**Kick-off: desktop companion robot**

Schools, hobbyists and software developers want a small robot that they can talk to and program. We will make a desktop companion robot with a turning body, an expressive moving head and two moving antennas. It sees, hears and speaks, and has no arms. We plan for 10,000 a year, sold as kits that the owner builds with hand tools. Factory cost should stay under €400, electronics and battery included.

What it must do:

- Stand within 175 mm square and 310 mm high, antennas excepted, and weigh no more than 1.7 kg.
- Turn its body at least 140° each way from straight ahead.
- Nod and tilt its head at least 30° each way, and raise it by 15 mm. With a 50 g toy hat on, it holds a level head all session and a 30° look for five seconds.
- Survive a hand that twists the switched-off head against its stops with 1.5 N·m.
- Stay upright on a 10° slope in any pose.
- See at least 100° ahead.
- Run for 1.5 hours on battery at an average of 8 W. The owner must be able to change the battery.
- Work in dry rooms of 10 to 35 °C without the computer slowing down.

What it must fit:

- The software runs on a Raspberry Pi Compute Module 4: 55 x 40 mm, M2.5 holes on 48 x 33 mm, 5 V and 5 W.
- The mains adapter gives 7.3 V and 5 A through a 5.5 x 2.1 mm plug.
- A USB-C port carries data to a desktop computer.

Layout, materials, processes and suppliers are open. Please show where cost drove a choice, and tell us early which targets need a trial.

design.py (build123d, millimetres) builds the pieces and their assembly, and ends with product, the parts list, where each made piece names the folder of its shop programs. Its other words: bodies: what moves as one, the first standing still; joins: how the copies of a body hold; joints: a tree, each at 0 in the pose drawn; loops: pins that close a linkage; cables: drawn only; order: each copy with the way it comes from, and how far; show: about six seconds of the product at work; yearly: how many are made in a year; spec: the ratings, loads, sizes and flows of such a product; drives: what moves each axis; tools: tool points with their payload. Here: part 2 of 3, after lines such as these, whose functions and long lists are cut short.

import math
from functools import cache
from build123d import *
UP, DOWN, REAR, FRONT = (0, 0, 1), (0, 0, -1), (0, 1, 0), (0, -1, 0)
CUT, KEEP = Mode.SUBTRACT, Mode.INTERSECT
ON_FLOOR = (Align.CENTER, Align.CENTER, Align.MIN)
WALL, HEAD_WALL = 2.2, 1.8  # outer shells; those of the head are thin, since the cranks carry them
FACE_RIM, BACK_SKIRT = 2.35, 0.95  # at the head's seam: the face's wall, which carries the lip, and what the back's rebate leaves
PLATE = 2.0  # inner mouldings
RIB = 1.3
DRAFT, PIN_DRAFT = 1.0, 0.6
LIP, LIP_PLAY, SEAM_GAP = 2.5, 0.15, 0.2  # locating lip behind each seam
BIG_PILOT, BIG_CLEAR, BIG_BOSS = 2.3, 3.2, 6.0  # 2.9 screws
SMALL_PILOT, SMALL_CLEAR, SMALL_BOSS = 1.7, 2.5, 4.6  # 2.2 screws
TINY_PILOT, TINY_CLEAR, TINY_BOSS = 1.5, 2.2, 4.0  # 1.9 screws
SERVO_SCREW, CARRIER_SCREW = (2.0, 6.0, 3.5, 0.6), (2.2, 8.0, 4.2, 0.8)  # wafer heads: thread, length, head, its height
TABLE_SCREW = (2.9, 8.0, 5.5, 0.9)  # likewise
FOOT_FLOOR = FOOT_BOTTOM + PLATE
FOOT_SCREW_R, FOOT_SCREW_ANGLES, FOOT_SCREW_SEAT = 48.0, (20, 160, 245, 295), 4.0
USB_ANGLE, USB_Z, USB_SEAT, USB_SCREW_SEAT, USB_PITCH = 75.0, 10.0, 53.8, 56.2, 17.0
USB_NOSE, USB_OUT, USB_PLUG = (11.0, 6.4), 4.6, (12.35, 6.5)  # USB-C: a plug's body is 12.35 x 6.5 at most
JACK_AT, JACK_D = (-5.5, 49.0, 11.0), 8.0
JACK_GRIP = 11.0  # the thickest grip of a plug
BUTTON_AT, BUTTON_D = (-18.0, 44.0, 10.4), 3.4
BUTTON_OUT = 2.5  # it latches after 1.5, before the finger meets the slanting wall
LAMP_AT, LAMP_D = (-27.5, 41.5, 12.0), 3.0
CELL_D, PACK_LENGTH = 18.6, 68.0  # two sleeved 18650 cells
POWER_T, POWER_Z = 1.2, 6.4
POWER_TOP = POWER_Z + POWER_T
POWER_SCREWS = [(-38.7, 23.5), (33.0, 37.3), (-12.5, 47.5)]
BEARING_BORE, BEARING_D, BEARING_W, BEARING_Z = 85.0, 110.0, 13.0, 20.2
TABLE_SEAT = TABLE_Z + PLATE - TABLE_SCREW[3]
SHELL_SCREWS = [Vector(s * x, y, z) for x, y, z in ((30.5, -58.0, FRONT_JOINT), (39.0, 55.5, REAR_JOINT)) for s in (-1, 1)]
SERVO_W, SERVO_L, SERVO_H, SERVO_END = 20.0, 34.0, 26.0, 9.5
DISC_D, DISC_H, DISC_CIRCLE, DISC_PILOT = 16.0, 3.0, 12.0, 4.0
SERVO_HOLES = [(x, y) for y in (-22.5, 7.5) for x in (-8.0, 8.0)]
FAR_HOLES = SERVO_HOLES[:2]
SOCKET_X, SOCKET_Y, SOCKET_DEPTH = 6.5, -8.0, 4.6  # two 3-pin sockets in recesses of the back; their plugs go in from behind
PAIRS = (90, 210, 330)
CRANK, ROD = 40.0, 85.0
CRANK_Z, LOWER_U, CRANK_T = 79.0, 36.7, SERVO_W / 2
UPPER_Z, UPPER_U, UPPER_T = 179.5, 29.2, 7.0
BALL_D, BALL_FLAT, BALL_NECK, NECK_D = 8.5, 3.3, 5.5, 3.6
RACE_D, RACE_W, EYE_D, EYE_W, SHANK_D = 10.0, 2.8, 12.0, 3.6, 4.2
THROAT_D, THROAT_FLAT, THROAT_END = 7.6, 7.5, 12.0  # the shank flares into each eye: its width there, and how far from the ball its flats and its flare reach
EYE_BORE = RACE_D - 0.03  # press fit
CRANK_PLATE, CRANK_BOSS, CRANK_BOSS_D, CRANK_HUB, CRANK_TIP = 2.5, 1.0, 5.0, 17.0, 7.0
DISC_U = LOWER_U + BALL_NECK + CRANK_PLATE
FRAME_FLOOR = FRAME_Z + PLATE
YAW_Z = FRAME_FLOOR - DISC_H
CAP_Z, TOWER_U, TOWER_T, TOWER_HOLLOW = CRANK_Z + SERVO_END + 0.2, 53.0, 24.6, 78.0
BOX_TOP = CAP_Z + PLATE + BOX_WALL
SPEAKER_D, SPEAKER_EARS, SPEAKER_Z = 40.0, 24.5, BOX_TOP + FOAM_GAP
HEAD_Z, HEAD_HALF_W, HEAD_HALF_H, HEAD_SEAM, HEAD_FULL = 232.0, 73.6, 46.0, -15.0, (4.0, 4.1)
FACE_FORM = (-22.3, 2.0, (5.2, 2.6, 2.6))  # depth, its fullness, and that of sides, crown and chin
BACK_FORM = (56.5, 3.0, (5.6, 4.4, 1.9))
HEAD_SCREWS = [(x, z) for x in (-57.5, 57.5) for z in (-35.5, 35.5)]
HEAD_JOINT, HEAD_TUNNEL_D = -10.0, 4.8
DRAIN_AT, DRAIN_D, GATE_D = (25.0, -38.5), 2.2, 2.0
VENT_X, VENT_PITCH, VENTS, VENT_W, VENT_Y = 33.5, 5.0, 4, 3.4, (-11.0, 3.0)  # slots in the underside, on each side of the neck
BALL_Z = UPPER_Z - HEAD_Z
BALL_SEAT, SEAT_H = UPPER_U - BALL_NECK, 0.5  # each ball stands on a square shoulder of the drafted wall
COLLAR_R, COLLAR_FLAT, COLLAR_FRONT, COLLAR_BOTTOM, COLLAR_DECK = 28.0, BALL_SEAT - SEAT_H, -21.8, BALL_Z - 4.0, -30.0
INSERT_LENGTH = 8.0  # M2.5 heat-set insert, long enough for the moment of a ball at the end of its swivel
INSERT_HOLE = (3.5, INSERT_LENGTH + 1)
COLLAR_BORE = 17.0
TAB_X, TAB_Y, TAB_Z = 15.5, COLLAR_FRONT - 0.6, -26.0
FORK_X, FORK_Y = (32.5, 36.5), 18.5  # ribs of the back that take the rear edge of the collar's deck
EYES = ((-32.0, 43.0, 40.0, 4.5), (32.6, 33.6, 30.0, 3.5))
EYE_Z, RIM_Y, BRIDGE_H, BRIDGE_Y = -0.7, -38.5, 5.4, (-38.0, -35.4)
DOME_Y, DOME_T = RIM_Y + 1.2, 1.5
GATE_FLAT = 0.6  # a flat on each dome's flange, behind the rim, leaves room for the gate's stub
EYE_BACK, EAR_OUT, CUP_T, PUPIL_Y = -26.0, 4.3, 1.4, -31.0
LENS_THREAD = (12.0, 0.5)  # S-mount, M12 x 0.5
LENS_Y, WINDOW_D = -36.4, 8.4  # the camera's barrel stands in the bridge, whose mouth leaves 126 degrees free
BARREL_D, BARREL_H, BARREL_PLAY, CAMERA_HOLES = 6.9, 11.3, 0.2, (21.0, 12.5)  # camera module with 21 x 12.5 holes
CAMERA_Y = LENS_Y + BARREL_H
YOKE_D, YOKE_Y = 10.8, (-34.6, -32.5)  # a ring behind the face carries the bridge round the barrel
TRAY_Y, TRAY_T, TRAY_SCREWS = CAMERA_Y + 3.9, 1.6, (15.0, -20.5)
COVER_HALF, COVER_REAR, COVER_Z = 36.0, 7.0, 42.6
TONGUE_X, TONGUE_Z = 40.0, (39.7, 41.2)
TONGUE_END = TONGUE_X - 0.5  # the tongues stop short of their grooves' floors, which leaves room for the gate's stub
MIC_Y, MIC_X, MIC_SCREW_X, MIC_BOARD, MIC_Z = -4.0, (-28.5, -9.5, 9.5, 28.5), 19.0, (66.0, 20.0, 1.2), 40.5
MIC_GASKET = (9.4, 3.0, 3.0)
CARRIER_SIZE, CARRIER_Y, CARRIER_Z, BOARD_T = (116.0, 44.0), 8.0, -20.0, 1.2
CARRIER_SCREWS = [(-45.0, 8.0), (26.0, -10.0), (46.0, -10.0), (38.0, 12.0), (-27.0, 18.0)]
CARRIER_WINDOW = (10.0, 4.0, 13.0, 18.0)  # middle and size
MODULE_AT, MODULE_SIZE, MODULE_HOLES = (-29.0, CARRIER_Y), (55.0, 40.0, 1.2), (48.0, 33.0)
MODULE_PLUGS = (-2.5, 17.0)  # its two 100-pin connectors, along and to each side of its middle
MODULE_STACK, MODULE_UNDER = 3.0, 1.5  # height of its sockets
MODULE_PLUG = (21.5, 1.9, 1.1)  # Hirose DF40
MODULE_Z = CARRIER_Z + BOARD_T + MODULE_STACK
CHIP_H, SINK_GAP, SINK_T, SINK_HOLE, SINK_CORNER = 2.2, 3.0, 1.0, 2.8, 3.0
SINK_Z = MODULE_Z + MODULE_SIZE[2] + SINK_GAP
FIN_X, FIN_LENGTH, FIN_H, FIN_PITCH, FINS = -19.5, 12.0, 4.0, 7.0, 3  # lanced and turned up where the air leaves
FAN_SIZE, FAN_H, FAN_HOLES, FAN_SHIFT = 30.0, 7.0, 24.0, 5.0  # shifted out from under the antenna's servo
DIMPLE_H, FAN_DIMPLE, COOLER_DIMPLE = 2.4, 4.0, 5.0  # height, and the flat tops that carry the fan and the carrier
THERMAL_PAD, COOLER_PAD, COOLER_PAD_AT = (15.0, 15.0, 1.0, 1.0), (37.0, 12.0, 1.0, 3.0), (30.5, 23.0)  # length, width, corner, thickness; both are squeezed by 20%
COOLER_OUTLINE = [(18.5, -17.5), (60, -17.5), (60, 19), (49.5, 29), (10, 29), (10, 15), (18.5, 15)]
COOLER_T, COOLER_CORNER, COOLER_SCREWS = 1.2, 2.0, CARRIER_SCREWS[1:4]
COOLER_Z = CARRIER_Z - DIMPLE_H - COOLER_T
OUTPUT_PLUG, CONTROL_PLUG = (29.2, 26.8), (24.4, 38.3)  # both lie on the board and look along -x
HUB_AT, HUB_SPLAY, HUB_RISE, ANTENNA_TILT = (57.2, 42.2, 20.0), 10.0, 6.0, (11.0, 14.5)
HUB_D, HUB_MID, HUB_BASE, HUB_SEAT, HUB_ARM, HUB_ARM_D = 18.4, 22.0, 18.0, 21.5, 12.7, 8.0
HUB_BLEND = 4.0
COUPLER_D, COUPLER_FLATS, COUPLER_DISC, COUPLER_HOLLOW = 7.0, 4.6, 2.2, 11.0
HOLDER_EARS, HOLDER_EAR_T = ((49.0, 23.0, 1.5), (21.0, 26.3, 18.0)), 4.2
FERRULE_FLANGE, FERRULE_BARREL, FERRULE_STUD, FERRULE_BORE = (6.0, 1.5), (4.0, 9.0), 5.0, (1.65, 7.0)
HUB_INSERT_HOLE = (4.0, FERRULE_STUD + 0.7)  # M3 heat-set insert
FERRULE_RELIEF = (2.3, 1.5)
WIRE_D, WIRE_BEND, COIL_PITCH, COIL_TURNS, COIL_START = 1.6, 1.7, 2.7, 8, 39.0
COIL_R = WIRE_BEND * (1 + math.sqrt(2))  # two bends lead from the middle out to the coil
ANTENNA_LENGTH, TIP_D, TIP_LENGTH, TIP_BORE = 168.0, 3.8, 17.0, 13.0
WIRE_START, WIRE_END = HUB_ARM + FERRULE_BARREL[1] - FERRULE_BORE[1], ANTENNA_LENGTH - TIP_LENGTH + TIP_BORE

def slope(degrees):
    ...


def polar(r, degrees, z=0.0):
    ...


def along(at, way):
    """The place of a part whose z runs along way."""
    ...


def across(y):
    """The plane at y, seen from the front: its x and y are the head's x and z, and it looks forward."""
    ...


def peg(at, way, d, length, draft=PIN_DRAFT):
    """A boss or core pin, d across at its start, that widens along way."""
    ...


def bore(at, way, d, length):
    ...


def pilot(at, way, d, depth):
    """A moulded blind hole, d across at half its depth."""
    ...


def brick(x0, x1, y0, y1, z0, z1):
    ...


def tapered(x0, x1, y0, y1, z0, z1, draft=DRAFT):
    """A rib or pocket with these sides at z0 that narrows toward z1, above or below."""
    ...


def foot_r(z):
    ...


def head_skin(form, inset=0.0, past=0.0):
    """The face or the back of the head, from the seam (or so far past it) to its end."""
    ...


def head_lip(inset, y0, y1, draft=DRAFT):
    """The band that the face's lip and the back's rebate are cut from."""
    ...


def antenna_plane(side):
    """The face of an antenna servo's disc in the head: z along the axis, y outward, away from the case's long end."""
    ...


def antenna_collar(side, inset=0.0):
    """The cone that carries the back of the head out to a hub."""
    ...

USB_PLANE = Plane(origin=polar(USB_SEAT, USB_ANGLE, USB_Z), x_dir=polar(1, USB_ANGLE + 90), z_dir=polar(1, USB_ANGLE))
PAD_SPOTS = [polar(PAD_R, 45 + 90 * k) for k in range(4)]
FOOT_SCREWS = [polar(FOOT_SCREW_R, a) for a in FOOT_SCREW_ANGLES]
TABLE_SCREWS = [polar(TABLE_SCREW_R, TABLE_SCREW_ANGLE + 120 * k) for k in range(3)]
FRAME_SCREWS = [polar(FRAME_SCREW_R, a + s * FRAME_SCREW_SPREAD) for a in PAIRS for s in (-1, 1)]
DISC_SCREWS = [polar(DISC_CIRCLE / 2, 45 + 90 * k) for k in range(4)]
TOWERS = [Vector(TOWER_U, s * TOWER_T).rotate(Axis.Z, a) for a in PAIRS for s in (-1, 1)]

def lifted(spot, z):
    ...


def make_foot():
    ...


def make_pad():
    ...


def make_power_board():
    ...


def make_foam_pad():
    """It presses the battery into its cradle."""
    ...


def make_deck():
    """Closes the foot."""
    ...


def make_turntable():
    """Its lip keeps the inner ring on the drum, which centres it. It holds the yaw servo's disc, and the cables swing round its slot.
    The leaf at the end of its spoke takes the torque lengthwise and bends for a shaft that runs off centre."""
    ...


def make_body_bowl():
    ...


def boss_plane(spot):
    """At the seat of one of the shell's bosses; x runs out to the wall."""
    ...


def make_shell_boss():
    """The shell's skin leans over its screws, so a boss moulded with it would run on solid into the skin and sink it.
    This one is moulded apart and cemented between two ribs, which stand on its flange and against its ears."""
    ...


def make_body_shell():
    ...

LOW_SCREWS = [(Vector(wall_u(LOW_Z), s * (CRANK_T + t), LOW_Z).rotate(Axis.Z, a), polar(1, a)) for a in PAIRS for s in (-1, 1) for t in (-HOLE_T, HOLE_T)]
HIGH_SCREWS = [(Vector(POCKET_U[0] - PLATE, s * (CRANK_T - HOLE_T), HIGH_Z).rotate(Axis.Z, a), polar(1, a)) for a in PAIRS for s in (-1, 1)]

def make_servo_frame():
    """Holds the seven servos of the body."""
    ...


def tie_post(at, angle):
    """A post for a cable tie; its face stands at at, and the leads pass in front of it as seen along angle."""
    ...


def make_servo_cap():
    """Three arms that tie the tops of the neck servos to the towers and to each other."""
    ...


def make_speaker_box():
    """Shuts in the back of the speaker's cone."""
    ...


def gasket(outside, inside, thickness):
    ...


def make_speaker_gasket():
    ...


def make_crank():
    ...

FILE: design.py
@cache
def rod_blank():
    eye, half, shank, throat = EYE_D / 2, EYE_W / 2, SHANK_D / 2, THROAT_D / 2
    root = math.sqrt((eye - 0.5) ** 2 - throat**2)
    with BuildPart() as blank:
        with BuildSketch(Plane.XZ):
            with BuildLine():
                Polyline((throat, root), (0, root), (0, ROD - root), (throat, ROD - root))
                TangentArc((shank, ROD - THROAT_END), (throat, ROD - root), tangent=(0, 1))
                Line((shank, ROD - THROAT_END), (shank, THROAT_END))
                TangentArc((shank, THROAT_END), (throat, root), tangent=(0, -1))
            make_face()
        revolve()
        with BuildSketch(Plane.YZ):
            flats = [(half, 0), (half, THROAT_FLAT), (shank + 0.5, THROAT_END), (shank + 0.5, ROD - THROAT_END), (half, ROD - THROAT_FLAT), (half, ROD)]
            Polygon(*flats, *[(-y, z) for y, z in flats[::-1]], align=None)
        extrude(amount=eye, both=True, mode=KEEP)
        for z in (0, ROD):
            with BuildSketch(Plane.XY.offset(z)):
                Polygon((0, -half), (eye - 0.4, -half), (eye - 0.05, 0.4 - half), (eye, 0), (eye - 0.05, half - 0.4), (eye - 0.4, half), (0, half), align=None)
            revolve(axis=Axis((0, 0, z), REAR))
    return blank.part


def make_rod():
    """Forged from a strong aluminium, which spares the cranks: shank, eyes and their pressed races take the moment when a hand tips the head until a race meets its ball's neck."""
    with BuildPart() as rod:
        add(rod_blank())
        add([bore((0, -EYE_W, z), REAR, EYE_BORE, 2 * EYE_W) for z in (0, ROD)], mode=CUT)
    return rod.part


def leg(angle, side, head=Location()):
    """Lift of one crank above level, and its pivot and two balls, with the head moved by head."""
    u, t = polar(1, angle), polar(side, angle + 90)
    pivot = u * LOWER_U + t * CRANK_T + Vector(0, 0, CRANK_Z)
    upper = (head * Pos(u * UPPER_U + t * UPPER_T)).position + Vector(0, 0, UPPER_Z)
    gap = upper - pivot
    lift = math.atan2(gap.Z, gap.dot(t)) - math.acos((gap.length**2 + CRANK**2 - ROD**2) / (2 * CRANK * math.hypot(gap.Z, gap.dot(t))))
    return math.degrees(lift), pivot, pivot + t * CRANK * math.cos(lift) + Vector(0, 0, CRANK * math.sin(lift)), upper


LEGS = [(a, s, *leg(a, s)) for a in PAIRS for s in (-1, 1)]


# ---------------------------------------------------------------- head

def collar_section(inset):
    """A circle with a flat for each pair of rods, and one behind the chin."""
    with BuildSketch() as section:
        Circle(COLLAR_R - inset)
        RegularPolygon(COLLAR_FLAT - inset, 3, major_radius=False, rotation=30, mode=KEEP)
        with Locations((0, COLLAR_FRONT + inset)):
            Rectangle(2 * COLLAR_R, COLLAR_R, align=(Align.CENTER, Align.MAX), mode=CUT)
    return section.sketch


INSERT_SPOTS = [(Vector(BALL_SEAT, s * UPPER_T, BALL_Z).rotate(Axis.Z, a), polar(1, a)) for a, s, *_ in LEGS]


@cache
def collar_moulding():
    under = COLLAR_DECK - PLATE
    with BuildPart() as collar:
        extrude(Pos(0, 0, under) * collar_section(0), amount=COLLAR_BOTTOM - under, taper=PIN_DRAFT)
        add([peg(at, -way, 5.2, SEAT_H + 0.5, 33) for at, way in INSERT_SPOTS])
        # Deck, web and posts
        with BuildSketch(Plane.XY.offset(under)):
            corners = [(21, TAB_Y), (24, -19), (50, -14), (50, 12), (43.5, 21), (18, COLLAR_FLAT + 0.6)]
            Polygon(*corners, *[(-x, y) for x, y in corners[::-1]], align=None)
        extrude(amount=PLATE)
        extrude(Pos(0, 0, COLLAR_DECK) * collar_section(PLATE), amount=BALL_Z + PLATE / 2 - COLLAR_DECK, taper=PIN_DRAFT, mode=CUT)
        extrude(Pos(0, 0, COLLAR_BOTTOM) * collar_section(WALL), amount=BALL_Z - PLATE / 2 - COLLAR_BOTTOM, taper=DRAFT, mode=CUT)
        add(bore((0, 0, COLLAR_BOTTOM), UP, COLLAR_BORE, 10), mode=CUT)
        add([bore(at - way * (SEAT_H + 1), -way, BIG_BOSS, INSERT_HOLE[1] - SEAT_H + 0.5) for at, way in INSERT_SPOTS])
        add(tie_post((0, COLLAR_BORE / 2 + 0.2, BALL_Z + PLATE / 2), 90))
        posts = [lifted(p, CARRIER_Z - COOLER_T * (p in COOLER_SCREWS)) for p in CARRIER_SCREWS]
        add([peg(p, DOWN, SMALL_BOSS, p.Z - COLLAR_DECK + 0.5) for p in posts])
        add([pilot(p, DOWN, SMALL_PILOT, 7.8) for p in posts], mode=CUT)
        add([tapered(x - 4.2, x + 4.2, TAB_Y, TAB_Y + WALL, COLLAR_DECK, TAB_Z + 4, PIN_DRAFT) for x in (-TAB_X, TAB_X)])
    return collar.part


def make_neck_collar():
    """The moving platform: it takes the six upper balls, and carries the carrier board, the face on two tabs and the back on its deck's edge."""
    with BuildPart() as collar:
        add(collar_moulding())
        add([bore(at, -way, *INSERT_HOLE) for at, way in INSERT_SPOTS], mode=CUT)
        add([bore((x, TAB_Y - 1, TAB_Z), REAR, BIG_CLEAR, WALL + 2) for x in (-TAB_X, TAB_X)], mode=CUT)
    return collar.part


@cache
def neck_opening():
    """The way of the collar through both shells; it opens toward the seam."""
    r = COLLAR_R + 0.3
    with BuildPart() as opening:
        with BuildSketch(Plane.XY.offset(-HEAD_HALF_H - 40)):
            Circle(r)
            Polygon((-r - 0.1, 0), (-r - 0.5, HEAD_SEAM), (r + 0.5, HEAD_SEAM), (r + 0.1, 0), (r - 1.5, 8), (1.5 - r, 8), align=None)
            with Locations((0, (COLLAR_FLAT + COLLAR_FRONT) / 2)):
                Rectangle(3 * r, COLLAR_FLAT - COLLAR_FRONT + 0.4, mode=KEEP)
        extrude(amount=HEAD_HALF_H + 40 + COLLAR_DECK - PLATE)
    return opening.part


def spectacle_outline(grow=0.0):
    with BuildSketch() as outline:
        for x, rim, *_ in EYES:
            with Locations((x, EYE_Z)):
                Circle(rim / 2 + grow)
        with Locations((0, EYE_Z)):
            Rectangle(EYES[1][0] - EYES[0][0], BRIDGE_H + 2 * grow)
        fillet(outline.vertices().filter_by(lambda v: abs(abs(v.Y - EYE_Z) - BRIDGE_H / 2 - grow) < 0.01), 2 - grow)
    return outline.sketch

def ear_spots(eye):
    return [(eye[0], EYE_Z + s * (eye[1] / 2 + EAR_OUT)) for s in (-1, 1)]


EYE_SCREWS = [spot for eye in EYES for spot in ear_spots(eye)]


def make_head_front():
    inner = head_skin(FACE_FORM, 0.7 * HEAD_WALL, LIP + 4)
    posts = [(x, EYE_BACK - PLATE, z, SMALL_BOSS, SMALL_PILOT, 5.1) for x, z in EYE_SCREWS]
    posts += [(0, TRAY_Y, z, SMALL_BOSS, SMALL_PILOT, 11) for z in TRAY_SCREWS]
    posts += [(x, TAB_Y, TAB_Z, BIG_BOSS, BIG_PILOT, 8.2) for x in (-TAB_X, TAB_X)]
    posts += [(x, HEAD_JOINT, z, SMALL_BOSS, SMALL_PILOT, 8.5) for x, z in HEAD_SCREWS]
    with BuildPart() as face:
        add(head_skin(FACE_FORM))
        add(head_lip(BACK_SKIRT + LIP_PLAY, HEAD_SEAM - 0.6, HEAD_SEAM + LIP))
        add(head_skin(FACE_FORM, HEAD_WALL, LIP + 1) & head_lip(FACE_RIM, HEAD_SEAM + FACE_FORM[0], HEAD_SEAM + LIP + 0.5, -DRAFT), mode=CUT)
        add(brick(-TONGUE_X - 2.5, TONGUE_X + 2.5, HEAD_SEAM, 0, 0, HEAD_HALF_H), mode=CUT)
        add(neck_opening(), mode=CUT)
        # Bosses for the eyes, the camera, the collar and the back
        add([peg((x, y, z), FRONT, d, 30) & inner for x, y, z, d, *_ in posts])
        add([peg((x, HEAD_JOINT, z), FRONT, SMALL_BOSS - 0.05, 2, 0) for x, z in HEAD_SCREWS])
        add([peg((x + math.copysign(1.0, x), HEAD_SEAM + LIP - 0.1, z + math.copysign(1.4, z)), FRONT, SMALL_BOSS + 0.2, 12) & inner for x, z in HEAD_SCREWS])
        add([pilot((x, y, z), FRONT, hole, depth) for x, y, z, d, hole, depth in posts], mode=CUT)
        extrude(across(EYE_BACK - PLATE - 2) * spectacle_outline(0.25), amount=15, mode=CUT)
        add(peg((0, LENS_Y - BARREL_PLAY, EYE_Z), REAR, BARREL_D + 2 * BARREL_PLAY, 3), mode=CUT)  # room for the camera's barrel
    return face.part


def cover_outline(grow=0.0):
    """Plan of the microphone cover; it narrows a little toward the rear."""
    half = COVER_HALF + grow
    with BuildSketch() as outline:
        Polygon((-half, HEAD_SEAM + SEAM_GAP - 15 * grow), (half, HEAD_SEAM + SEAM_GAP - 15 * grow), (half - 0.5, COVER_REAR + grow), (0.5 - half, COVER_REAR + grow), align=None)
        fillet(outline.vertices().group_by(Axis.Y)[-1], 5 + grow)
    return outline.sketch


def cover_opening():
    return Solid.extrude((Pos(0, 0, TONGUE_Z[0] - 0.2) * cover_outline(0.1)).face(), (0, 0, 45))


@cache
def back_outside(inset=0.0, past=-SEAM_GAP):
    with BuildPart() as outside:
        add([head_skin(BACK_FORM, inset, past), *[antenna_collar(side, inset) for side in (-1, 1)]])
        roots = [edge for edge in outside.edges().filter_by(GeomType.BSPLINE) if abs(edge.center().X) > HEAD_HALF_W / 2 and edge.bounding_box().min.Y > 0]
        fillet(roots, HUB_BLEND + inset)
    return outside.part


def fork(x):
    """A rib of the back with a flared slot, which slides over the collar's deck."""
    plane = Plane(origin=(x, 0, 0), x_dir=(1, 0, 0), z_dir=FRONT)
    rib = tapered(-RIB / 2 - 0.2, RIB / 2 + 0.2, -HEAD_HALF_H, COOLER_Z - 1.5, -FORK_Y - 20, -FORK_Y, PIN_DRAFT)
    return plane * rib.cut(tapered(-3, 3, COLLAR_DECK - PLATE - 0.4, COLLAR_DECK + 0.4, 0.5 - FORK_Y, -FORK_Y - 4.5, 3))


def vents():
    """The fan's air comes in by the neck and the left slots, past the cooling plate, and leaves by the right ones, under the end of the fins."""
    spots = [side * (VENT_X + VENT_PITCH * k) for side in (-1, 1) for k in range(VENTS)]
    return [tapered(x - VENT_W / 2 - 0.1, x + VENT_W / 2 + 0.1, *VENT_Y, -HEAD_HALF_H - 2, -HEAD_HALF_H + 9) for x in spots]


def make_head_back():
    inner = head_skin(BACK_FORM, HEAD_WALL / 2, 1.0)
    with BuildPart() as back:
        add(back_outside())
        add(back_outside(HEAD_WALL, 1.0), mode=CUT)
        add(head_lip(BACK_SKIRT, HEAD_SEAM - 1, HEAD_SEAM + LIP + 0.3), mode=CUT)
        for side in (-1, 1):
            # Forks for the collar, bosses of the servo holder and grooved rail of the microphone cover
            add([fork(side * x) & inner for x in FORK_X])
            for x, y, z in HOLDER_EARS:
                add(peg((side * x, y, z), REAR, SMALL_BOSS, 25) & inner)
                add(pilot((side * x, y, z), REAR, SMALL_PILOT, 8), mode=CUT)
            rail = Plane(origin=(side * TONGUE_X, 0, 0), x_dir=(1, 0, 0), z_dir=FRONT)
            add((rail * tapered(-2.4, 2.4, TONGUE_Z[0] - 2.1, HEAD_HALF_H + 1, -35, -HEAD_SEAM - SEAM_GAP, PIN_DRAFT)) & inner)
            add(rail * tapered(*sorted((-side * 5, side * 0.35)), TONGUE_Z[0] - 0.25, TONGUE_Z[1] + 0.25, -HEAD_SEAM, -COVER_REAR + 5, PIN_DRAFT), mode=CUT)
            seat = antenna_plane(side).offset(HUB_BASE - 1.5).origin
            add(bore(seat - Vector(0, 5, 0), REAR, COUPLER_D + 2.4, 10), mode=CUT)
            add(bore((side * DRAIN_AT[0], 0, DRAIN_AT[1]), REAR, DRAIN_D, 40), mode=CUT)
        add([peg((x, HEAD_JOINT, z), REAR, HEAD_TUNNEL_D + 2.6, 40) & inner for x, z in HEAD_SCREWS])
        add([peg((x, HEAD_JOINT + PLATE, z), REAR, HEAD_TUNNEL_D, 45) for x, z in HEAD_SCREWS], mode=CUT)
        add([bore((x, HEAD_JOINT, z), REAR, SMALL_CLEAR, 3) for x, z in HEAD_SCREWS], mode=CUT)
        add([neck_opening(), cover_opening(), *vents()], mode=CUT)
        add(peg((0, HEAD_SEAM + BACK_FORM[0] - 0.6, 0), REAR, 4, 1, 30).cut(bore((0, 0, 0), REAR, GATE_D + 0.3, 60)), mode=CUT)  # dimple round the gate
    return back.part


def make_microphone_cover():
    """The piece of the crown that carries the microphones."""
    with BuildPart() as cover:
        extrude(Pos(0, 0, TONGUE_Z[0]) * cover_outline(), amount=8, taper=PIN_DRAFT)
        add(head_skin(BACK_FORM, 0.0, 1.0), mode=KEEP)
        add(tapered(PLATE - COVER_HALF + 0.2, COVER_HALF - PLATE - 0.2, HEAD_SEAM - 2, COVER_REAR + 2, TONGUE_Z[0], COVER_Z), mode=CUT)
        for side in (-1, 1):
            add(brick(*sorted((side * (COVER_HALF - 1), side * TONGUE_END)), HEAD_SEAM + 0.5, COVER_REAR - 5.3, *TONGUE_Z))
            add(peg((side * MIC_SCREW_X, MIC_Y, MIC_Z), UP, TINY_BOSS, COVER_Z - MIC_Z))
            add(bore((side * MIC_SCREW_X, MIC_Y, MIC_Z), UP, TINY_PILOT, 4.3), mode=CUT)
        add([bore((x, MIC_Y, MIC_Z), UP, 1.5, 8) for x in MIC_X], mode=CUT)
    return cover.part


def make_microphone_board():
    with BuildPart() as board:
        with BuildSketch():
            RectangleRounded(*MIC_BOARD[:2], 2)
            with GridLocations(2 * MIC_SCREW_X, 0, 2, 1):
                Circle(TINY_CLEAR / 2, mode=CUT)
            with Locations(*[(x, 0) for x in MIC_X]):
                Circle(0.25, mode=CUT)
        extrude(amount=MIC_BOARD[2])
    return board.part


def make_microphone_gasket():
    return gasket(*MIC_GASKET)


def ears(eye, y, thickness, inner_r):
    """The two lugs of an eye, from y rearward."""
    with BuildPart() as lugs:
        with BuildSketch(across(y + thickness)):
            with Locations((eye[0], EYE_Z)):
                SlotCenterToCenter(eye[1] + 2 * EAR_OUT, 7, rotation=90)
                Circle(inner_r, mode=CUT)
            with Locations(*ear_spots(eye)):
                Circle(SMALL_CLEAR / 2, mode=CUT)
        extrude(amount=thickness)
    return lugs.part


def make_spectacles():
    depth = EYE_BACK - RIM_Y
    with BuildPart() as frame:
        add([peg((x, RIM_Y, EYE_Z), REAR, rim, depth) for x, rim, *_ in EYES])
        fillet(frame.edges().group_by(Axis.Y)[0], 0.7)
        extrude(across(BRIDGE_Y[1]) * spectacle_outline(-0.05), amount=BRIDGE_Y[1] - BRIDGE_Y[0])
        for eye in EYES:
            x, rim, dome, crown = eye
            add(ears(eye, EYE_BACK - PLATE, PLATE, dome / 2))
            add(peg((x, DOME_Y, EYE_Z), REAR, dome + 0.15, depth), mode=CUT)
            add(peg((x, DOME_Y, EYE_Z), FRONT, dome - 2.2, 2, 12), mode=CUT)
        # The camera's window: a bore for its barrel through yoke and bridge, with a flared mouth
        window = BARREL_D + 2 * BARREL_PLAY
        yoke = peg((0, BRIDGE_Y[1] - 0.1, EYE_Z), REAR, YOKE_D, YOKE_Y[1] - BRIDGE_Y[1] + 0.1, -PIN_DRAFT)
        add([yoke & brick(-YOKE_D, YOKE_D, *YOKE_Y, -YOKE_D, YOKE_D), yoke & brick(-YOKE_D, YOKE_D, BRIDGE_Y[0], YOKE_Y[0], EYE_Z - BRIDGE_H / 2 + 0.05, EYE_Z + BRIDGE_H / 2 - 0.05)])
        add(peg((0, BRIDGE_Y[0], EYE_Z), REAR, window, depth), mode=CUT)
        add(peg((0, BRIDGE_Y[0] + (WINDOW_D - window) / 2 + 0.1, EYE_Z), FRONT, window - 0.2, 1, 45), mode=CUT)
    return frame.part


def dome(eye):
    """A clear meniscus; z points forward from the back of its flange."""
    r, crown = eye[2] / 2, eye[3]
    edge = r - 1.25

    def arc(start, rise):
        radius = (edge**2 + rise**2) / (2 * rise)
        return RadiusArc((edge, start), (0, start + rise), -radius)

    with BuildPart() as lens:
        with BuildSketch(Plane.XZ):
            with BuildLine():
                Polyline((edge, 0), (r, 0), (r - 0.05, DOME_T), (edge, DOME_T))
                add([arc(0, crown - 0.1), arc(DOME_T, crown)])
                Line((0, crown - 0.1), (0, DOME_T + crown))
            make_face()
        revolve()
        add(tapered(r - GATE_FLAT, r + 1, -r, r, 0, DOME_T, -DRAFT), mode=CUT)
    return lens.part


def make_large_dome():
    return dome(EYES[0])


def make_small_dome():
    return dome(EYES[1])


def cup_moulding(eye):
    """A black funnel that presses a dome into its rim and holds the pupil."""
    x, r, front = eye[0], eye[2] / 2, DOME_Y + DOME_T
    with BuildPart() as part:
        with BuildSketch(Plane.XY.offset(EYE_Z)):
            outline = [(r - 0.1, front), (r + 0.1, EYE_BACK), (r - CUP_T + 0.1, EYE_BACK), (r - CUP_T - 0.1, front + 1.7), (7.8, PUPIL_Y + CUP_T + 0.1), (7.7, EYE_BACK), (5.6, EYE_BACK), (5.5, PUPIL_Y), (7.4, PUPIL_Y), (r - CUP_T, front)]
            Polygon(*[(x + a, y) for a, y in outline], align=None)
        revolve(axis=Axis((x, 0, EYE_Z), REAR))
        add(ears(eye, EYE_BACK, DOME_T, r - CUP_T + 0.1))
    return part.part


def cup(eye):
    with BuildPart() as part:
        add(cup_moulding(eye))
        add(bore((eye[0], PUPIL_Y, EYE_Z), REAR, LENS_THREAD[0], EYE_BACK - PUPIL_Y), mode=CUT)
    return part.part


def make_large_cup():
    return cup(EYES[0])


def make_small_cup():
    return cup(EYES[1])


CAMERA_SCREWS = [(s * CAMERA_HOLES[0] / 2, EYE_Z - CAMERA_HOLES[1]) for s in (-1, 1)]


def make_camera_cover():
    """Carries the camera behind the bridge."""
    seat = CAMERA_Y + 1
    with BuildPart() as tray:
        with BuildSketch(across(TRAY_Y + TRAY_T)):
            with Locations((0, EYE_Z - 3)):
                RectangleRounded(27, 26, 2)
            with Locations((0, sum(TRAY_SCREWS) / 2)):
                SlotCenterToCenter(TRAY_SCREWS[0] - TRAY_SCREWS[1], 7, rotation=90)
            with Locations(*[(0, z) for z in TRAY_SCREWS]):
                Circle(SMALL_CLEAR / 2, mode=CUT)
            with Locations((0, EYE_Z + 5)):
                SlotOverall(18, 3.5, mode=CUT)
        extrude(amount=TRAY_T)
        for x, z in CAMERA_SCREWS:
            add([peg((x, seat, h), REAR, TINY_BOSS, TRAY_Y - seat) for h in (z, EYE_Z)])
            add(bore((x, seat, EYE_Z), FRONT, 2, 1))
            add(bore((x, seat, z), REAR, TINY_PILOT, 6), mode=CUT)
    return tray.part


MODULE_SCREWS = [(MODULE_AT[0] + a * MODULE_HOLES[0] / 2, MODULE_AT[1] + b * MODULE_HOLES[1] / 2) for a in (-1, 1) for b in (-1, 1)]
MODULE_SOCKETS = [(MODULE_PLUGS[0], s * MODULE_PLUGS[1]) for s in (1, -1)]
STANDOFF_HOLE, STANDOFF_LAND = 3.7, 6.2  # plated, with a land on each side; foot and spigot of a standoff are soldered there


def make_carrier_board():
    with BuildPart() as board:
        with BuildSketch():
            with Locations((0, CARRIER_Y)):
                RectangleRounded(*CARRIER_SIZE, 4)
            with Locations(CARRIER_WINDOW[:2]):
                RectangleRounded(*CARRIER_WINDOW[2:], 4, mode=CUT)
            with Locations(*CARRIER_SCREWS):
                Circle(SMALL_CLEAR / 2, mode=CUT)
            with Locations(*MODULE_SCREWS):
                Circle(STANDOFF_HOLE / 2, mode=CUT)
        extrude(amount=BOARD_T)
    return board.part


FAN_SCREWS = [(FAN_SHIFT + a * FAN_HOLES / 2, b * FAN_HOLES / 2) for a in (-1, 1) for b in (-1, 1)]
FIN_SPOTS = [(FIN_X, FIN_PITCH * (k - (FINS - 1) / 2) + FIN_H / 2) for k in range(FINS)]  # the middles of the slots that the fins leave


def dimple(at, top, floor):
    """A cone of 45 degrees that rises from the height floor to a flat of top across."""
    return peg(lifted(at, floor + DIMPLE_H), DOWN, top, DIMPLE_H, 45)


def make_heat_spreader():
    """Lies on the module's processor."""
    with BuildPart() as sink:
        with BuildSketch():
            RectangleRounded(*MODULE_SIZE[:2], SINK_CORNER)
            with GridLocations(*MODULE_HOLES, 2, 2):
                Circle(SINK_HOLE / 2, mode=CUT)
            with Locations(*FIN_SPOTS):
                Rectangle(FIN_LENGTH, FIN_H, mode=CUT)
        extrude(amount=SINK_T)
        with Locations(*[(x, y - FIN_H / 2, SINK_T / 2) for x, y in FIN_SPOTS]):
            Box(FIN_LENGTH, SINK_T, FIN_H, align=ON_FLOOR)
        add([dimple(p, FAN_DIMPLE, SINK_T) for p in FAN_SCREWS])
        add([dimple(p, FAN_DIMPLE, 0) for p in FAN_SCREWS], mode=CUT)
        with Locations(*FAN_SCREWS):
            Hole(1)  # M2
    return sink.part


def make_cooling_plate():
    """Takes the converters' heat from the carrier's underside."""
    with BuildPart() as plate:
        with BuildSketch() as outline:
            Polygon(*COOLER_OUTLINE, align=None)
            fillet(outline.vertices(), COOLER_CORNER)
        extrude(amount=COOLER_T)
        add([dimple(p, COOLER_DIMPLE, COOLER_T) for p in COOLER_SCREWS])
        add([dimple(p, COOLER_DIMPLE, 0) for p in COOLER_SCREWS], mode=CUT)
        with Locations(*COOLER_SCREWS):
            Hole(SMALL_CLEAR / 2)
    return plate.part


def heat_pad(length, width, corner, thickness):
    with BuildPart() as pad:
        with BuildSketch():
            RectangleRounded(length, width, corner)
        extrude(amount=thickness)
    return pad.part


def make_thermal_pad():
    return heat_pad(*THERMAL_PAD)


def make_converter_thermal_pad():
    return heat_pad(*COOLER_PAD)


# ---------------------------------------------------------------- antennas

def make_left_holder():
    """Carries the left antenna's servo, aslant, on two bosses of the back."""
    plane = antenna_plane(1).offset(-DISC_H)
    seen = lambda x, y: tuple(plane.from_local_coords((x, y, PLATE / 2)))[::2]
    w, far = SERVO_W / 2 + 2.2, SERVO_END - SERVO_L - 2.2
    with BuildPart() as holder:
        with BuildSketch(across(40)):
            Polygon(*[seen(x, y) for x, y in ((-w + 2, 0), (-w, -4), (-w, far), (-4, far - 5), (6, far - 5), (w, far), (w, 0))], align=None)
            with Locations(*[(x, z) for x, y, z in HOLDER_EARS]):
                Circle(5.2)
            with Locations(seen(0, 0)):
                Circle(DISC_D / 2 + 2.8)
                Circle(DISC_D / 2 + 0.7, mode=CUT)
            with Locations(*[seen(*p) for p in FAR_HOLES]):
                Circle(1.3, mode=CUT)
        extrude(amount=40)
        add(plane * brick(-50, 50, -50, 50, 0, PLATE), mode=KEEP)
        # Two low ribs clock the servo
        add([plane * tapered(x, x + 2, far + 4, -11, 0.3, -2, 9) for x in (-w + 0.1, w - 2.1)])
        for x, y, z in HOLDER_EARS:
            add(bore((x, y, z), FRONT, 5.4, HOLDER_EAR_T))
            add(bore((x, y - HOLDER_EAR_T, z), FRONT, 5.4, 4), mode=CUT)
            add(bore((x, y, z), FRONT, SMALL_CLEAR, 5), mode=CUT)
    return holder.part


def make_right_holder():
    with BuildPart() as holder:
        add(mirror(make_left_holder(), Plane.YZ, mode=Mode.PRIVATE))
    return holder.part


def make_coupler():
    """From the servo's disc through the shell to the hub."""
    with BuildPart() as coupler:
        Cylinder(DISC_D / 2 + 0.4, COUPLER_DISC, align=ON_FLOOR)
        add(peg((0, 0, HUB_SEAT), DOWN, COUPLER_D, HUB_SEAT - PLATE))
        add([brick(*sorted((s * COUPLER_FLATS / 2, s * COUPLER_D)), -5, 5, HUB_SEAT - 3, HUB_SEAT) for s in (-1, 1)], mode=CUT)
        add(peg((0, 0, 0), UP, DISC_PILOT + 0.1, COUPLER_HOLLOW, -PIN_DRAFT), mode=CUT)
        add(pilot((0, 0, HUB_SEAT), DOWN, SMALL_PILOT, 8.5), mode=CUT)
        add([bore(p, UP, TINY_CLEAR, COUPLER_DISC) for p in DISC_SCREWS], mode=CUT)
    return coupler.part


def hub_dome(inset=0.0):
    r, shoulder = HUB_D / 2 - inset, HUB_MID - 0.6
    with BuildPart() as body:
        with BuildSketch(Plane.XZ):
            with BuildLine():
                Polyline((0, shoulder + r - 0.1), (0, HUB_BASE), (r, HUB_BASE), (r - 0.1, shoulder))
                RadiusArc((r - 0.1, shoulder), (0, shoulder + r - 0.1), 0.1 - r)
            make_face()
        revolve()
    return body.part


def make_hub():
    """The domed hub of an antenna; the ferrule's arm points along y."""
    half = HUB_ARM_D / 2
    with BuildPart() as hub:
        add(hub_dome())
        add(hub_dome(1.6), mode=CUT)
        add(peg((0, 0, HUB_BASE), UP, COUPLER_D + 2.4, 11, DRAFT) & hub_dome(0.8))
        with BuildSketch(across(HUB_ARM)):
            with BuildLine():
                Polyline((-half + 0.1, HUB_MID), (-half, HUB_BASE), (half, HUB_BASE), (half - 0.1, HUB_MID))
                ThreePointArc((half - 0.1, HUB_MID), (0, HUB_MID + half - 0.1), (-half + 0.1, HUB_MID))
            make_face()
        extrude(amount=HUB_ARM - 6.2, dir=FRONT)
        add(tapered(-half - 0.2, half + 0.2, 6, 7, HUB_MID + half + 1, HUB_BASE) & hub_dome(0.8))
        add(tapered(-0.7, 0.7, 4, 7, HUB_MID + 6, HUB_BASE, PIN_DRAFT) & hub_dome(0.8))
        add(bore((0, HUB_ARM, HUB_MID), FRONT, *HUB_INSERT_HOLE), mode=CUT)
        add(peg((0, 0, HUB_SEAT), DOWN, COUPLER_D + 0.15, 4, DRAFT) & tapered(-COUPLER_FLATS / 2 - 0.07, COUPLER_FLATS / 2 + 0.07, -5, 5, HUB_SEAT - 2.8, HUB_SEAT), mode=CUT)
        add(peg((0, 0, HUB_SEAT - 2.8), DOWN, COUPLER_D + 0.4, 2, DRAFT), mode=CUT)
        add(peg((0, 0, HUB_SEAT + PLATE), UP, 4.5, 8), mode=CUT)
        add(bore((0, 0, HUB_SEAT), UP, SMALL_CLEAR, 3), mode=CUT)
    return hub.part


def make_ferrule():
    """Its M3 stud points down from z = 0."""
    (flange, lip), (barrel, top), (relief, groove) = FERRULE_FLANGE, FERRULE_BARREL, FERRULE_RELIEF
    hole, floor = FERRULE_BORE[0] / 2, top - FERRULE_BORE[1]
    with BuildPart() as ferrule:
        with BuildSketch(Plane.XZ):
            Polygon((0, -FERRULE_STUD), (1.1, -FERRULE_STUD), (1.5, 0.4 - FERRULE_STUD), (1.5, -groove), (relief / 2, -groove), (relief / 2, 0), (flange / 2, 0), (flange / 2, lip - 0.3), (flange / 2 - 0.3, lip),
                    (barrel / 2, lip), (barrel / 2, top - 0.3), (barrel / 2 - 0.3, top), (hole, top), (hole, floor), (0, floor - hole / slope(59)), align=None)
        revolve()
    return ferrule.part


def make_antenna_wire():
    """Drawn along z from the hub's axis."""
    b = WIRE_BEND
    z0, z1 = COIL_START, COIL_START + COIL_PITCH * COIL_TURNS
    meet, bow = polar(COIL_R, 45), Vector(b, b) + polar(b, -22.5)
    with BuildPart() as wire:
        with BuildLine() as path:
            Line((0, 0, WIRE_START), (0, 0, z0 - b))
            TangentArc((0, 0, z0 - b), (b, 0, z0), tangent=UP)
            ThreePointArc((b, 0, z0), lifted(bow, z0), lifted(meet, z0))
            add(Edge.make_helix(COIL_PITCH, z1 - z0, COIL_R, center=(0, 0, z0)).rotate(Axis.Z, 45))
            ThreePointArc(lifted(meet, z1), (bow.Y, bow.X, z1), (0, b, z1))
            TangentArc((0, b, z1), (0, 0, z1 + b), tangent=FRONT)
            Line((0, 0, z1 + b), (0, 0, WIRE_END))
        with BuildSketch(Plane.XY.offset(WIRE_START)):
            Circle(WIRE_D / 2)
        sweep(path=path.wire(), transition=Transition.TRANSFORMED)
    return wire.part


def make_antenna_tip():
    r = TIP_D / 2
    with BuildPart() as tip:
        add(peg((0, 0, 0), UP, TIP_D, TIP_LENGTH, -PIN_DRAFT))
        fillet(tip.edges().sort_by(Axis.Z)[-1], r - 0.35)
        add(pilot((0, 0, 0), UP, WIRE_D + 0.16, TIP_BORE), mode=CUT)
    return tip.part


# ---------------------------------------------------------------- bought parts

def pan_screw(d, length, head, height, point):
    with BuildPart() as screw:
        with BuildSketch(Plane.XZ):
            Polygon((0, -length), (d / 2 - point / 2, -length), (d / 2, point - length), (d / 2, 0), (head / 2, 0), (head / 2, 0.5 * height), (0.33 * head, height), (0, height), align=None)
        revolve()
        add([tapered(-0.27 * head, 0.27 * head, -0.06 * head, 0.06 * head, height, 0.35 * height, 3).rotate(Axis.Z, a) for a in (0, 90)], mode=CUT)
    return screw.part


def tapping_screw(d, length):
    head, height = {1.9: (3.6, 1.58), 2.2: (4.2, 1.83), 2.9: (5.5, 2.41)}[d]
    return pan_screw(d, length, head, height, 0.8 * d)


def machine_screw(d, length):
    head, height = {2: (4.0, 1.6), 2.5: (5.0, 2.1)}[d]
    return pan_screw(d, length, head, height, 0.12 * d)


def wafer_screw(d, length, head, height):
    return pan_screw(d, length, head, height, 0.3 * d)


BALL_SCREW = (4.7, 1.1, 12.0)  # ISO 7046 M2.5: head, depth of its cone, length


def make_ball_screw():
    head, cone, length = BALL_SCREW
    with BuildPart() as screw:
        with BuildSketch(Plane.XZ):
            Polygon((0, -length), (1, -length), (1.25, 0.25 - length), (1.25, -cone), (head / 2, 0), (0, 0), align=None)
        revolve()
        add([tapered(-1.3, 1.3, -0.3, 0.3, 0, -0.9, 5).rotate(Axis.Z, a) for a in (0, 90)], mode=CUT)
    return screw.part


def tube(outer, inner, z0, z1):
    with BuildPart() as part:
        add(bore((0, 0, z0), UP, outer, z1 - z0))
        add(bore((0, 0, z0), UP, inner, z1 - z0), mode=CUT)
    return part.part


def make_servo_case():
    with BuildPart() as case:
        with BuildSketch(Plane.XY.offset(-SERVO_H)):
            with Locations((0, SERVO_END - SERVO_L / 2)):
                RectangleRounded(SERVO_W, SERVO_L, 2)
        extrude(amount=SERVO_H - DISC_H)
        add(bore((0, 0, -DISC_H), DOWN, 6.06, 6.1), mode=CUT)
        add([bore((x, y, -DISC_H), DOWN, 2, 5) for x, y in SERVO_HOLES], mode=CUT)
        for side in (-1, 1):
            add(brick(*sorted((side * (SOCKET_X - 2.5), side * SERVO_W / 2)), SOCKET_Y - 5.5, SOCKET_Y + 5.5, -SERVO_H, SOCKET_DEPTH - SERVO_H), mode=CUT)
            add(Pos(side * SOCKET_X, SOCKET_Y, SOCKET_DEPTH - SERVO_H) * brick(-2, 2, -4.9, 4.9, 0, 6.5), mode=CUT)  # takes a JST EH plug, 3.8 x 9.5 x 6.5
    return case.part


def make_servo_disc():
    with BuildPart() as disc:
        add([bore((0, 0, 0), DOWN, DISC_D, DISC_H - 0.05), bore((0, 0, 0), DOWN, 6, DISC_H + 6), bore((0, 0, 0), UP, DISC_PILOT, 1)])
        add([bore(p, DOWN, 2, DISC_H) for p in DISC_SCREWS], mode=CUT)
    return disc.part


def bearing_ring(outer):
    """The balls are not drawn: the rings meet along their path, and the shields go with the outer one."""
    mid, half = (BEARING_BORE + BEARING_D) / 4, BEARING_W / 2
    edge, land, gap = (BEARING_D / 2, mid + 2.6, 0.03) if outer else (BEARING_BORE / 2, mid - 2.8, -0.03)
    bevel, path = (edge - 0.8 if outer else edge + 0.8), mid - 2 + gap
    with BuildPart() as ring:
        with BuildSketch(Plane.XZ):
            side = [(edge, half - 0.8), (bevel, half), (land, half), (land, half - 0.5), (path, half - 0.5), (path, 2), (path - 1.5, 0.5)]
            Polygon(*[(r, half + z) for r, z in side], *[(r, half - z) for r, z in side[::-1]], align=None)
        revolve()
    return ring.part


def make_ball():
    """Its neck points to -z and keeps the eye off the crank or collar."""
    head, cone, _ = BALL_SCREW
    with BuildPart() as ball:
        Sphere(BALL_D / 2)
        add(bore((0, 0, 0), DOWN, NECK_D, BALL_NECK))
        add(bore((0, 0, BALL_FLAT), UP, BALL_D, 2), mode=CUT)
        add(bore((0, 0, BALL_FLAT), DOWN, 2.6, 10), mode=CUT)
        add(peg((0, 0, BALL_FLAT - cone), UP, 2.5, cone, 45), mode=CUT)
    return ball.part


def make_race():
    with BuildPart() as race:
        Cylinder(RACE_D / 2, RACE_W)
        chamfer(race.edges().filter_by(GeomType.CIRCLE), 0.2)
        Sphere(BALL_D / 2 + 0.02, mode=CUT)
    return race.part


def make_battery():
    with BuildPart() as pack:
        with BuildSketch(Plane.YZ):
            SlotOverall(2 * CELL_D, CELL_D)
        extrude(amount=PACK_LENGTH / 2, both=True)
        chamfer(pack.edges().filter_by(Axis.X, reverse=True), 0.8)
    return pack.part

def make_usb_socket():
    """USB-C mouth 8.4 x 2.6; z points out of the foot from the flange's face."""
    with BuildPart() as socket:
        with BuildSketch():
            SlotOverall(USB_PITCH + 6.4, 6.4)
        extrude(amount=-4.5)
        with BuildSketch(Plane.XY.offset(-13)):
            RectangleRounded(*USB_NOSE, 1.9)
        extrude(amount=13 + USB_OUT)
        with BuildSketch(Plane.XY.offset(USB_OUT)):
            SlotOverall(8.4, 2.6)
            Rectangle(6.7, 0.7, mode=CUT)
        extrude(amount=-6.2, mode=CUT)
        add([bore((x, 0, 0), DOWN, 2.5, 4.5) for x in (-USB_PITCH / 2, USB_PITCH / 2)], mode=CUT)
    return socket.part


def board_part(at, width, length, top, nose, reach):
    """A part that stands on the power board, with a round nose through the foot's wall."""
    floor = POWER_TOP - at[2]
    return brick(-width / 2, width / 2, -length / 2, length / 2, floor, top).fuse(bore((0, length / 2, 0), REAR, nose, reach))


def make_power_socket():
    """For a 5.5 x 2.1 plug with a barrel of 9.5 or more; the nose stands so far out that the plug's grip clears the slanting wall."""
    (x, y, z), length = JACK_AT, 9
    nose = math.sqrt(foot_r(z + JACK_GRIP / 2) ** 2 - x**2) - y
    with BuildPart() as socket:
        add(board_part(JACK_AT, 9, length, 3.6, JACK_D, nose - length / 2))
        add(bore((0, nose, 0), FRONT, 5.7, 9).cut(bore((0, nose - 1, 0), FRONT, 2, 8)), mode=CUT)
    return socket.part


def make_output_socket():
    """XT30PW-F: it lies on the board, with its nose toward -x and two pins bent down behind."""
    (nose, front, back, feet), height, pitch = (-7.9, -1.9, 2.1, 6.1), 5.2, 5.0
    with BuildPart() as socket:
        add([brick(nose, front, -4.4, 4.4, 0.6, height - 0.6), brick(front, back, -4.95, 4.95, 0, height), brick(back - 2, back, -5.65, 5.65, 0, height / 2)])
        for y in (-pitch / 2, pitch / 2):
            add([bore((back, y, height / 2), (1, 0, 0), 1.5, feet - back), bore((feet, y, 0), UP, 1.7, height / 2 + 0.85)])
            add(bore((nose, y, height / 2), (1, 0, 0), 2, front - nose), mode=CUT)
    return socket.part


def make_power_button():
    (x, y, z), length = BUTTON_AT, 7
    with BuildPart() as button:
        add(board_part(BUTTON_AT, 6, length, 3, BUTTON_D, math.sqrt(foot_r(z) ** 2 - x**2) + BUTTON_OUT - y - length / 2))
        fillet(button.edges().sort_by(Axis.Y)[-1], 0.5)
    return button.part


def make_lamp():
    with BuildPart() as lamp:
        add(board_part(LAMP_AT, 4.4, 5, 2.2, LAMP_D, 9.6))
        fillet(lamp.edges().sort_by(Axis.Y)[-1], 1.2)
    return lamp.part


def make_speaker():
    r = SPEAKER_D / 2
    with BuildPart() as speaker:
        with BuildSketch(Plane.XZ):
            Polygon((0, -17), (11, -17), (11, -9), (r - 3.2, -3), (r - 3.2, 0), (r + 1, 0), (r + 1, 1), (r, 1), (r, 2.5), (r - 1.5, 2.5), (r - 2.2, 1.2), (r - 3.5, 2), (r - 5, 0.6), (7, -3), (4, -1.4), (0, -0.8), align=None)
        revolve()
        with BuildSketch():
            SlotCenterToCenter(2 * SPEAKER_EARS, 6.4)
            Circle(r, mode=CUT)
            with GridLocations(2 * SPEAKER_EARS, 0, 2, 1):
                Circle(SMALL_CLEAR / 2, mode=CUT)
        extrude(amount=1)
    return speaker.part


def make_pupil():
    """M12 x 0.5 lens; z points forward from its shoulder."""
    with BuildPart() as lens:
        with BuildSketch(Plane.XZ):
            with BuildLine():
                Polyline((0, 3.2), (0, -9), (5.6, -9), (6, -8.6), (6, 0), (7, 0), (7, 2.6), (6.6, 3), (5.4, 3), (5.2, 2.4), (4, 2.4), (3.8, 2))
                RadiusArc((3.8, 2), (0, 3.2), -6.6)
            make_face()
        revolve()
    return lens.part


def make_camera():
    """z points forward from the board's face; the lens is at the origin."""
    with BuildPart() as camera:
        with BuildSketch():
            with Locations((0, -2.5)):
                RectangleRounded(25, 24, 2)
            with Locations(*[(s * CAMERA_HOLES[0] / 2, y) for s in (-1, 1) for y in (0, -CAMERA_HOLES[1])]):
                Circle(TINY_CLEAR / 2, mode=CUT)
        extrude(amount=-1)
        add([brick(-5.4, 5.4, -5.4, 5.4, 0, 7), bore((0, 0, 0), UP, BARREL_D, BARREL_H), brick(-8, 8, 3, 8.5, -3, -1)])
        add(peg((0, 0, BARREL_H - 0.5), UP, 2, 0.5, 62), mode=CUT)
    return camera.part


def make_module():
    with BuildPart() as module:
        with BuildSketch():
            RectangleRounded(*MODULE_SIZE[:2], 3)
            with GridLocations(*MODULE_HOLES, 2, 2):
                Circle(1.35, mode=CUT)
        extrude(amount=MODULE_SIZE[2])
        top, (length, width, height) = MODULE_SIZE[2], MODULE_PLUG
        add([brick(-7.5, 7.5, -7.5, 7.5, top, top + CHIP_H), brick(10, 20, -7, 7, top, top + 1), brick(-25, -13, -6, 6, top, top + 1.8)])
        add([Pos(p) * brick(-length / 2, length / 2, -width / 2, width / 2, -height, 0) for p in MODULE_SOCKETS])
        add(brick(-20, 20, -13, 13, -MODULE_UNDER, 0))  # the room that its small parts take
    return module.part


def make_module_socket():
    (length, width, height), top = MODULE_PLUG, MODULE_STACK - 0.1
    with BuildPart() as socket:
        Box(length + 1.1, width + 1.0, top, align=ON_FLOOR)
        add(brick(-length / 2 - 0.03, length / 2 + 0.03, -width / 2 - 0.03, width / 2 + 0.03, MODULE_STACK - height, top), mode=CUT)
    return socket.part


def make_standoff():
    with BuildPart() as standoff:
        add(tube(5.1, 2.5, 0, MODULE_STACK))
        add(tube(STANDOFF_HOLE - 0.15, 2.5, -1.4, 0))
    return standoff.part


def make_fan():
    """It blows down, toward its struts; the rotor is drawn fast to the frame."""
    r = FAN_SIZE / 2 - 0.8
    with BuildPart() as fan:
        with BuildSketch():
            RectangleRounded(FAN_SIZE, FAN_SIZE, 3)
            Circle(r, mode=CUT)
            with GridLocations(FAN_HOLES, FAN_HOLES, 2, 2):
                Circle(1.2, mode=CUT)
        extrude(amount=FAN_H)
        add(bore((0, 0, 0), UP, FAN_SIZE / 2, FAN_H - 0.5))
        with PolarLocations(0, 3):
            add(brick(0, r + 0.3, -0.7, 0.7, 0, 1))
        with PolarLocations(0, 7):
            add(Pos(0, 0, FAN_H / 2 + 0.4) * Rot(40, 0, 0) * brick(6, r - 0.9, -3, 3, -0.3, 0.3))
    return fan.part


def make_radio_patch():
    with BuildPart() as patch:
        Box(24, 0.4, 10, align=(Align.CENTER, Align.MIN, Align.CENTER))
    return patch.part


# ---------------------------------------------------------------- places

HEAD = Pos(0, 0, HEAD_Z)
YAW_SERVO = Plane(origin=(0, 0, YAW_Z), x_dir=(1, 0, 0), z_dir=DOWN).location
NECK_SERVOS = [Plane(origin=pivot + polar(DISC_U - LOWER_U, a), x_dir=polar(1, a - 90), z_dir=polar(-1, a)).location for a, s, lift, pivot, low, up in LEGS]
CRANKS = [Plane(origin=pivot + polar(DISC_U - LOWER_U, a), x_dir=low - pivot, z_dir=polar(-1, a)).location for a, s, lift, pivot, low, up in LEGS]
RODS = [Plane(origin=low, x_dir=polar(1, a).cross(up - low), z_dir=up - low).location for a, s, lift, pivot, low, up in LEGS]
LOWER_BALLS = [along(low, polar(-1, a)) for a, s, lift, pivot, low, up in LEGS]
UPPER_BALLS = [along(up, polar(1, a)) for a, s, lift, pivot, low, up in LEGS]
ANTENNA_SERVOS = [HEAD * antenna_plane(side).location for side in (-1, 1)]
HUBS = [servo * Rot(0, 0, side * (tilt - 90)) for servo, side, tilt in zip(ANTENNA_SERVOS, (-1, 1), ANTENNA_TILT)]
ANTENNAS = [hub * Pos(0, 0, HUB_MID) * Rot(-90, 0, 0) for hub in HUBS]
USB_SCREWS = [USB_PLANE.location * Pos(s * USB_PITCH / 2, 0, USB_SCREW_SEAT - USB_SEAT) for s in (-1, 1)]
MODULE = HEAD * Pos(*MODULE_AT, MODULE_Z)
FAN_SEAT = HEAD * Pos(*MODULE_AT, SINK_Z + SINK_T + DIMPLE_H)
MIC_PLACE = HEAD * Pos(0, MIC_Y, MIC_Z) * Rot(180, 0, 0)
FORWARD = Rot(90, 0, 0)

if __name__ == "__main__":
    screw_29x9, screw_22x8, screw_22x9, screw_19x5 = (tapping_screw(*size) for size in ((2.9, 9.5), (2.2, 8), (2.2, 9.5), (1.9, 5)))
    screw_m2x5, screw_m2x6, screw_m2x10, screw_m25x6, screw_m25x10 = (machine_screw(*size) for size in ((2, 5), (2, 6), (2, 10), (2.5, 6), (2.5, 10)))
    servo_screw, carrier_screw, table_screw = (wafer_screw(*size) for size in (SERVO_SCREW, CARRIER_SCREW, TABLE_SCREW))
    servo_case, servo_disc, crank, rod, ball, race, ball_screw = make_servo_case(), make_servo_disc(), make_crank(), make_rod(), make_ball(), make_race(), make_ball_screw()
    pad, pupil, port_gasket, standoff, coupler, hub = make_pad(), make_pupil(), make_microphone_gasket(), make_standoff(), make_coupler(), make_hub()
    ferrule, wire, tip, module_socket, shell_boss = make_ferrule(), make_antenna_wire(), make_antenna_tip(), make_module_socket(), make_shell_boss()
    ball_insert, hub_insert, spacer = tube(INSERT_HOLE[0], 2.5, -INSERT_LENGTH, 0), tube(4, 3, -5, 0), tube(5, 2.7, 0, SINK_GAP)
    assembly = Compound(children=[
        Pos() * make_foot(),  # Foot-1
        *[Pos(p) * pad for p in PAD_SPOTS],  # Pad
        USB_PLANE.location * make_usb_socket(),  # USB socket-1
        *[place * screw_m25x6 for place in USB_SCREWS],  # USB screw
        Pos(0, 0, POWER_Z) * make_power_board(),  # Power board-1
        Pos(JACK_AT) * make_power_socket(),  # Power socket-1
        Pos(*OUTPUT_PLUG, POWER_TOP) * make_output_socket(),  # Output socket-1
        Pos(BUTTON_AT) * make_power_button(),  # Power button-1
        Pos(LAMP_AT) * make_lamp(),  # Lamp-1
        *[Pos(*p, POWER_TOP) * screw_19x5 for p in POWER_SCREWS],  # Power board screw
        Pos(0, 0, FOOT_FLOOR + CELL_D / 2) * make_battery(),  # Battery-1
        Pos(0, 0, FOOT_FLOOR + CELL_D) * make_foam_pad(),  # Foam pad-1
        Pos() * make_deck(),  # Deck-1
        *[along(lifted(p, FOOT_SCREW_SEAT), DOWN) * screw_29x9 for p in FOOT_SCREWS],  # Foot screw
        Pos(0, 0, BEARING_Z) * bearing_ring(False),  # Bearing inner ring-1
        Pos(0, 0, BEARING_Z) * bearing_ring(True),  # Bearing outer ring-1
        Pos() * make_turntable(),  # Turntable-1
        *[Pos(lifted(p, TABLE_SEAT)) * table_screw for p in TABLE_SCREWS],  # Turntable screw
        YAW_SERVO * servo_case,  # Yaw servo-1
        YAW_SERVO * servo_disc,  # Yaw disc-1
        *[YAW_SERVO * Pos(lifted(p, WALL)) * screw_m2x5 for p in DISC_SCREWS],  # Yaw disc screw
        *[YAW_SERVO * Pos(*p, PLATE - DISC_H) * screw_m2x6 for p in FAR_HOLES],  # Yaw servo screw
        Pos() * make_body_bowl(),  # Body bowl-1
        Pos() * make_servo_frame(),  # Servo frame-1
        *[Pos(lifted(p, FRAME_FLOOR)) * screw_29x9 for p in FRAME_SCREWS],  # Frame screw
        *[place * servo_case for place in NECK_SERVOS],  # Neck servo
        *[along(at, -way) * servo_screw for at, way in LOW_SCREWS + HIGH_SCREWS],  # Neck servo screw
        *[place * servo_disc for place in CRANKS],  # Neck disc
        *[place * crank for place in CRANKS],  # Crank
        *[place * Pos(lifted(p, CRANK_PLATE)) * screw_m2x5 for place in CRANKS for p in DISC_SCREWS],  # Crank screw
        Pos() * make_servo_cap(),  # Servo cap-1
        *[Pos(lifted(p, CAP_Z + PLATE)) * screw_29x9 for p in TOWERS],  # Cap screw
        Pos() * make_speaker_box(),  # Speaker box-1
        Pos(0, 0, BOX_TOP) * make_speaker_gasket(),  # Speaker gasket-1
        Pos(0, 0, SPEAKER_Z) * make_speaker(),  # Speaker-1
        *[Pos(s * SPEAKER_EARS, 0, SPEAKER_Z + 1) * screw_22x9 for s in (-1, 1)],  # Speaker screw
        *[place * rod for place in RODS],  # Rod
        *[place * Pos(0, 0, z) * FORWARD * race for z in (0, ROD) for place in RODS],  # Race
        *[place * ball for place in LOWER_BALLS + UPPER_BALLS],  # Ball
        *[place * Pos(0, 0, BALL_FLAT) * ball_screw for place in LOWER_BALLS + UPPER_BALLS],  # Ball screw
        HEAD * make_neck_collar(),  # Neck collar-1
        *[HEAD * along(at, way) * ball_insert for at, way in INSERT_SPOTS],  # Collar insert
        Pos() * make_body_shell(),  # Body shell-1
        *[boss_plane(p).location * shell_boss for p in SHELL_SCREWS],  # Shell boss
        *[along(lifted(p, p.Z - PLATE), DOWN) * screw_29x9 for p in SHELL_SCREWS],  # Shell screw
        HEAD * make_head_front(),  # Head front-1
        HEAD * make_spectacles(),  # Spectacles-1
        HEAD * Pos(EYES[0][0], DOME_Y + DOME_T, EYE_Z) * FORWARD * make_large_dome(),  # Large dome-1
        HEAD * Pos(EYES[1][0], DOME_Y + DOME_T, EYE_Z) * FORWARD * make_small_dome(),  # Small dome-1
        HEAD * make_large_cup(),  # Large cup-1
        HEAD * make_small_cup(),  # Small cup-1
        *[HEAD * Pos(eye[0], PUPIL_Y, EYE_Z) * FORWARD * pupil for eye in EYES],  # Pupil
        *[HEAD * along((x, EYE_BACK + DOME_T, z), REAR) * screw_22x8 for x, z in EYE_SCREWS],  # Eye screw
        HEAD * make_camera_cover(),  # Camera cover-1
        HEAD * Pos(0, CAMERA_Y, EYE_Z) * FORWARD * make_camera(),  # Camera-1
        *[HEAD * along((x, CAMERA_Y, z), FRONT) * screw_19x5 for x, z in CAMERA_SCREWS],  # Camera screw
        *[HEAD * along((0, TRAY_Y + TRAY_T, z), REAR) * screw_22x8 for z in TRAY_SCREWS],  # Camera cover screw
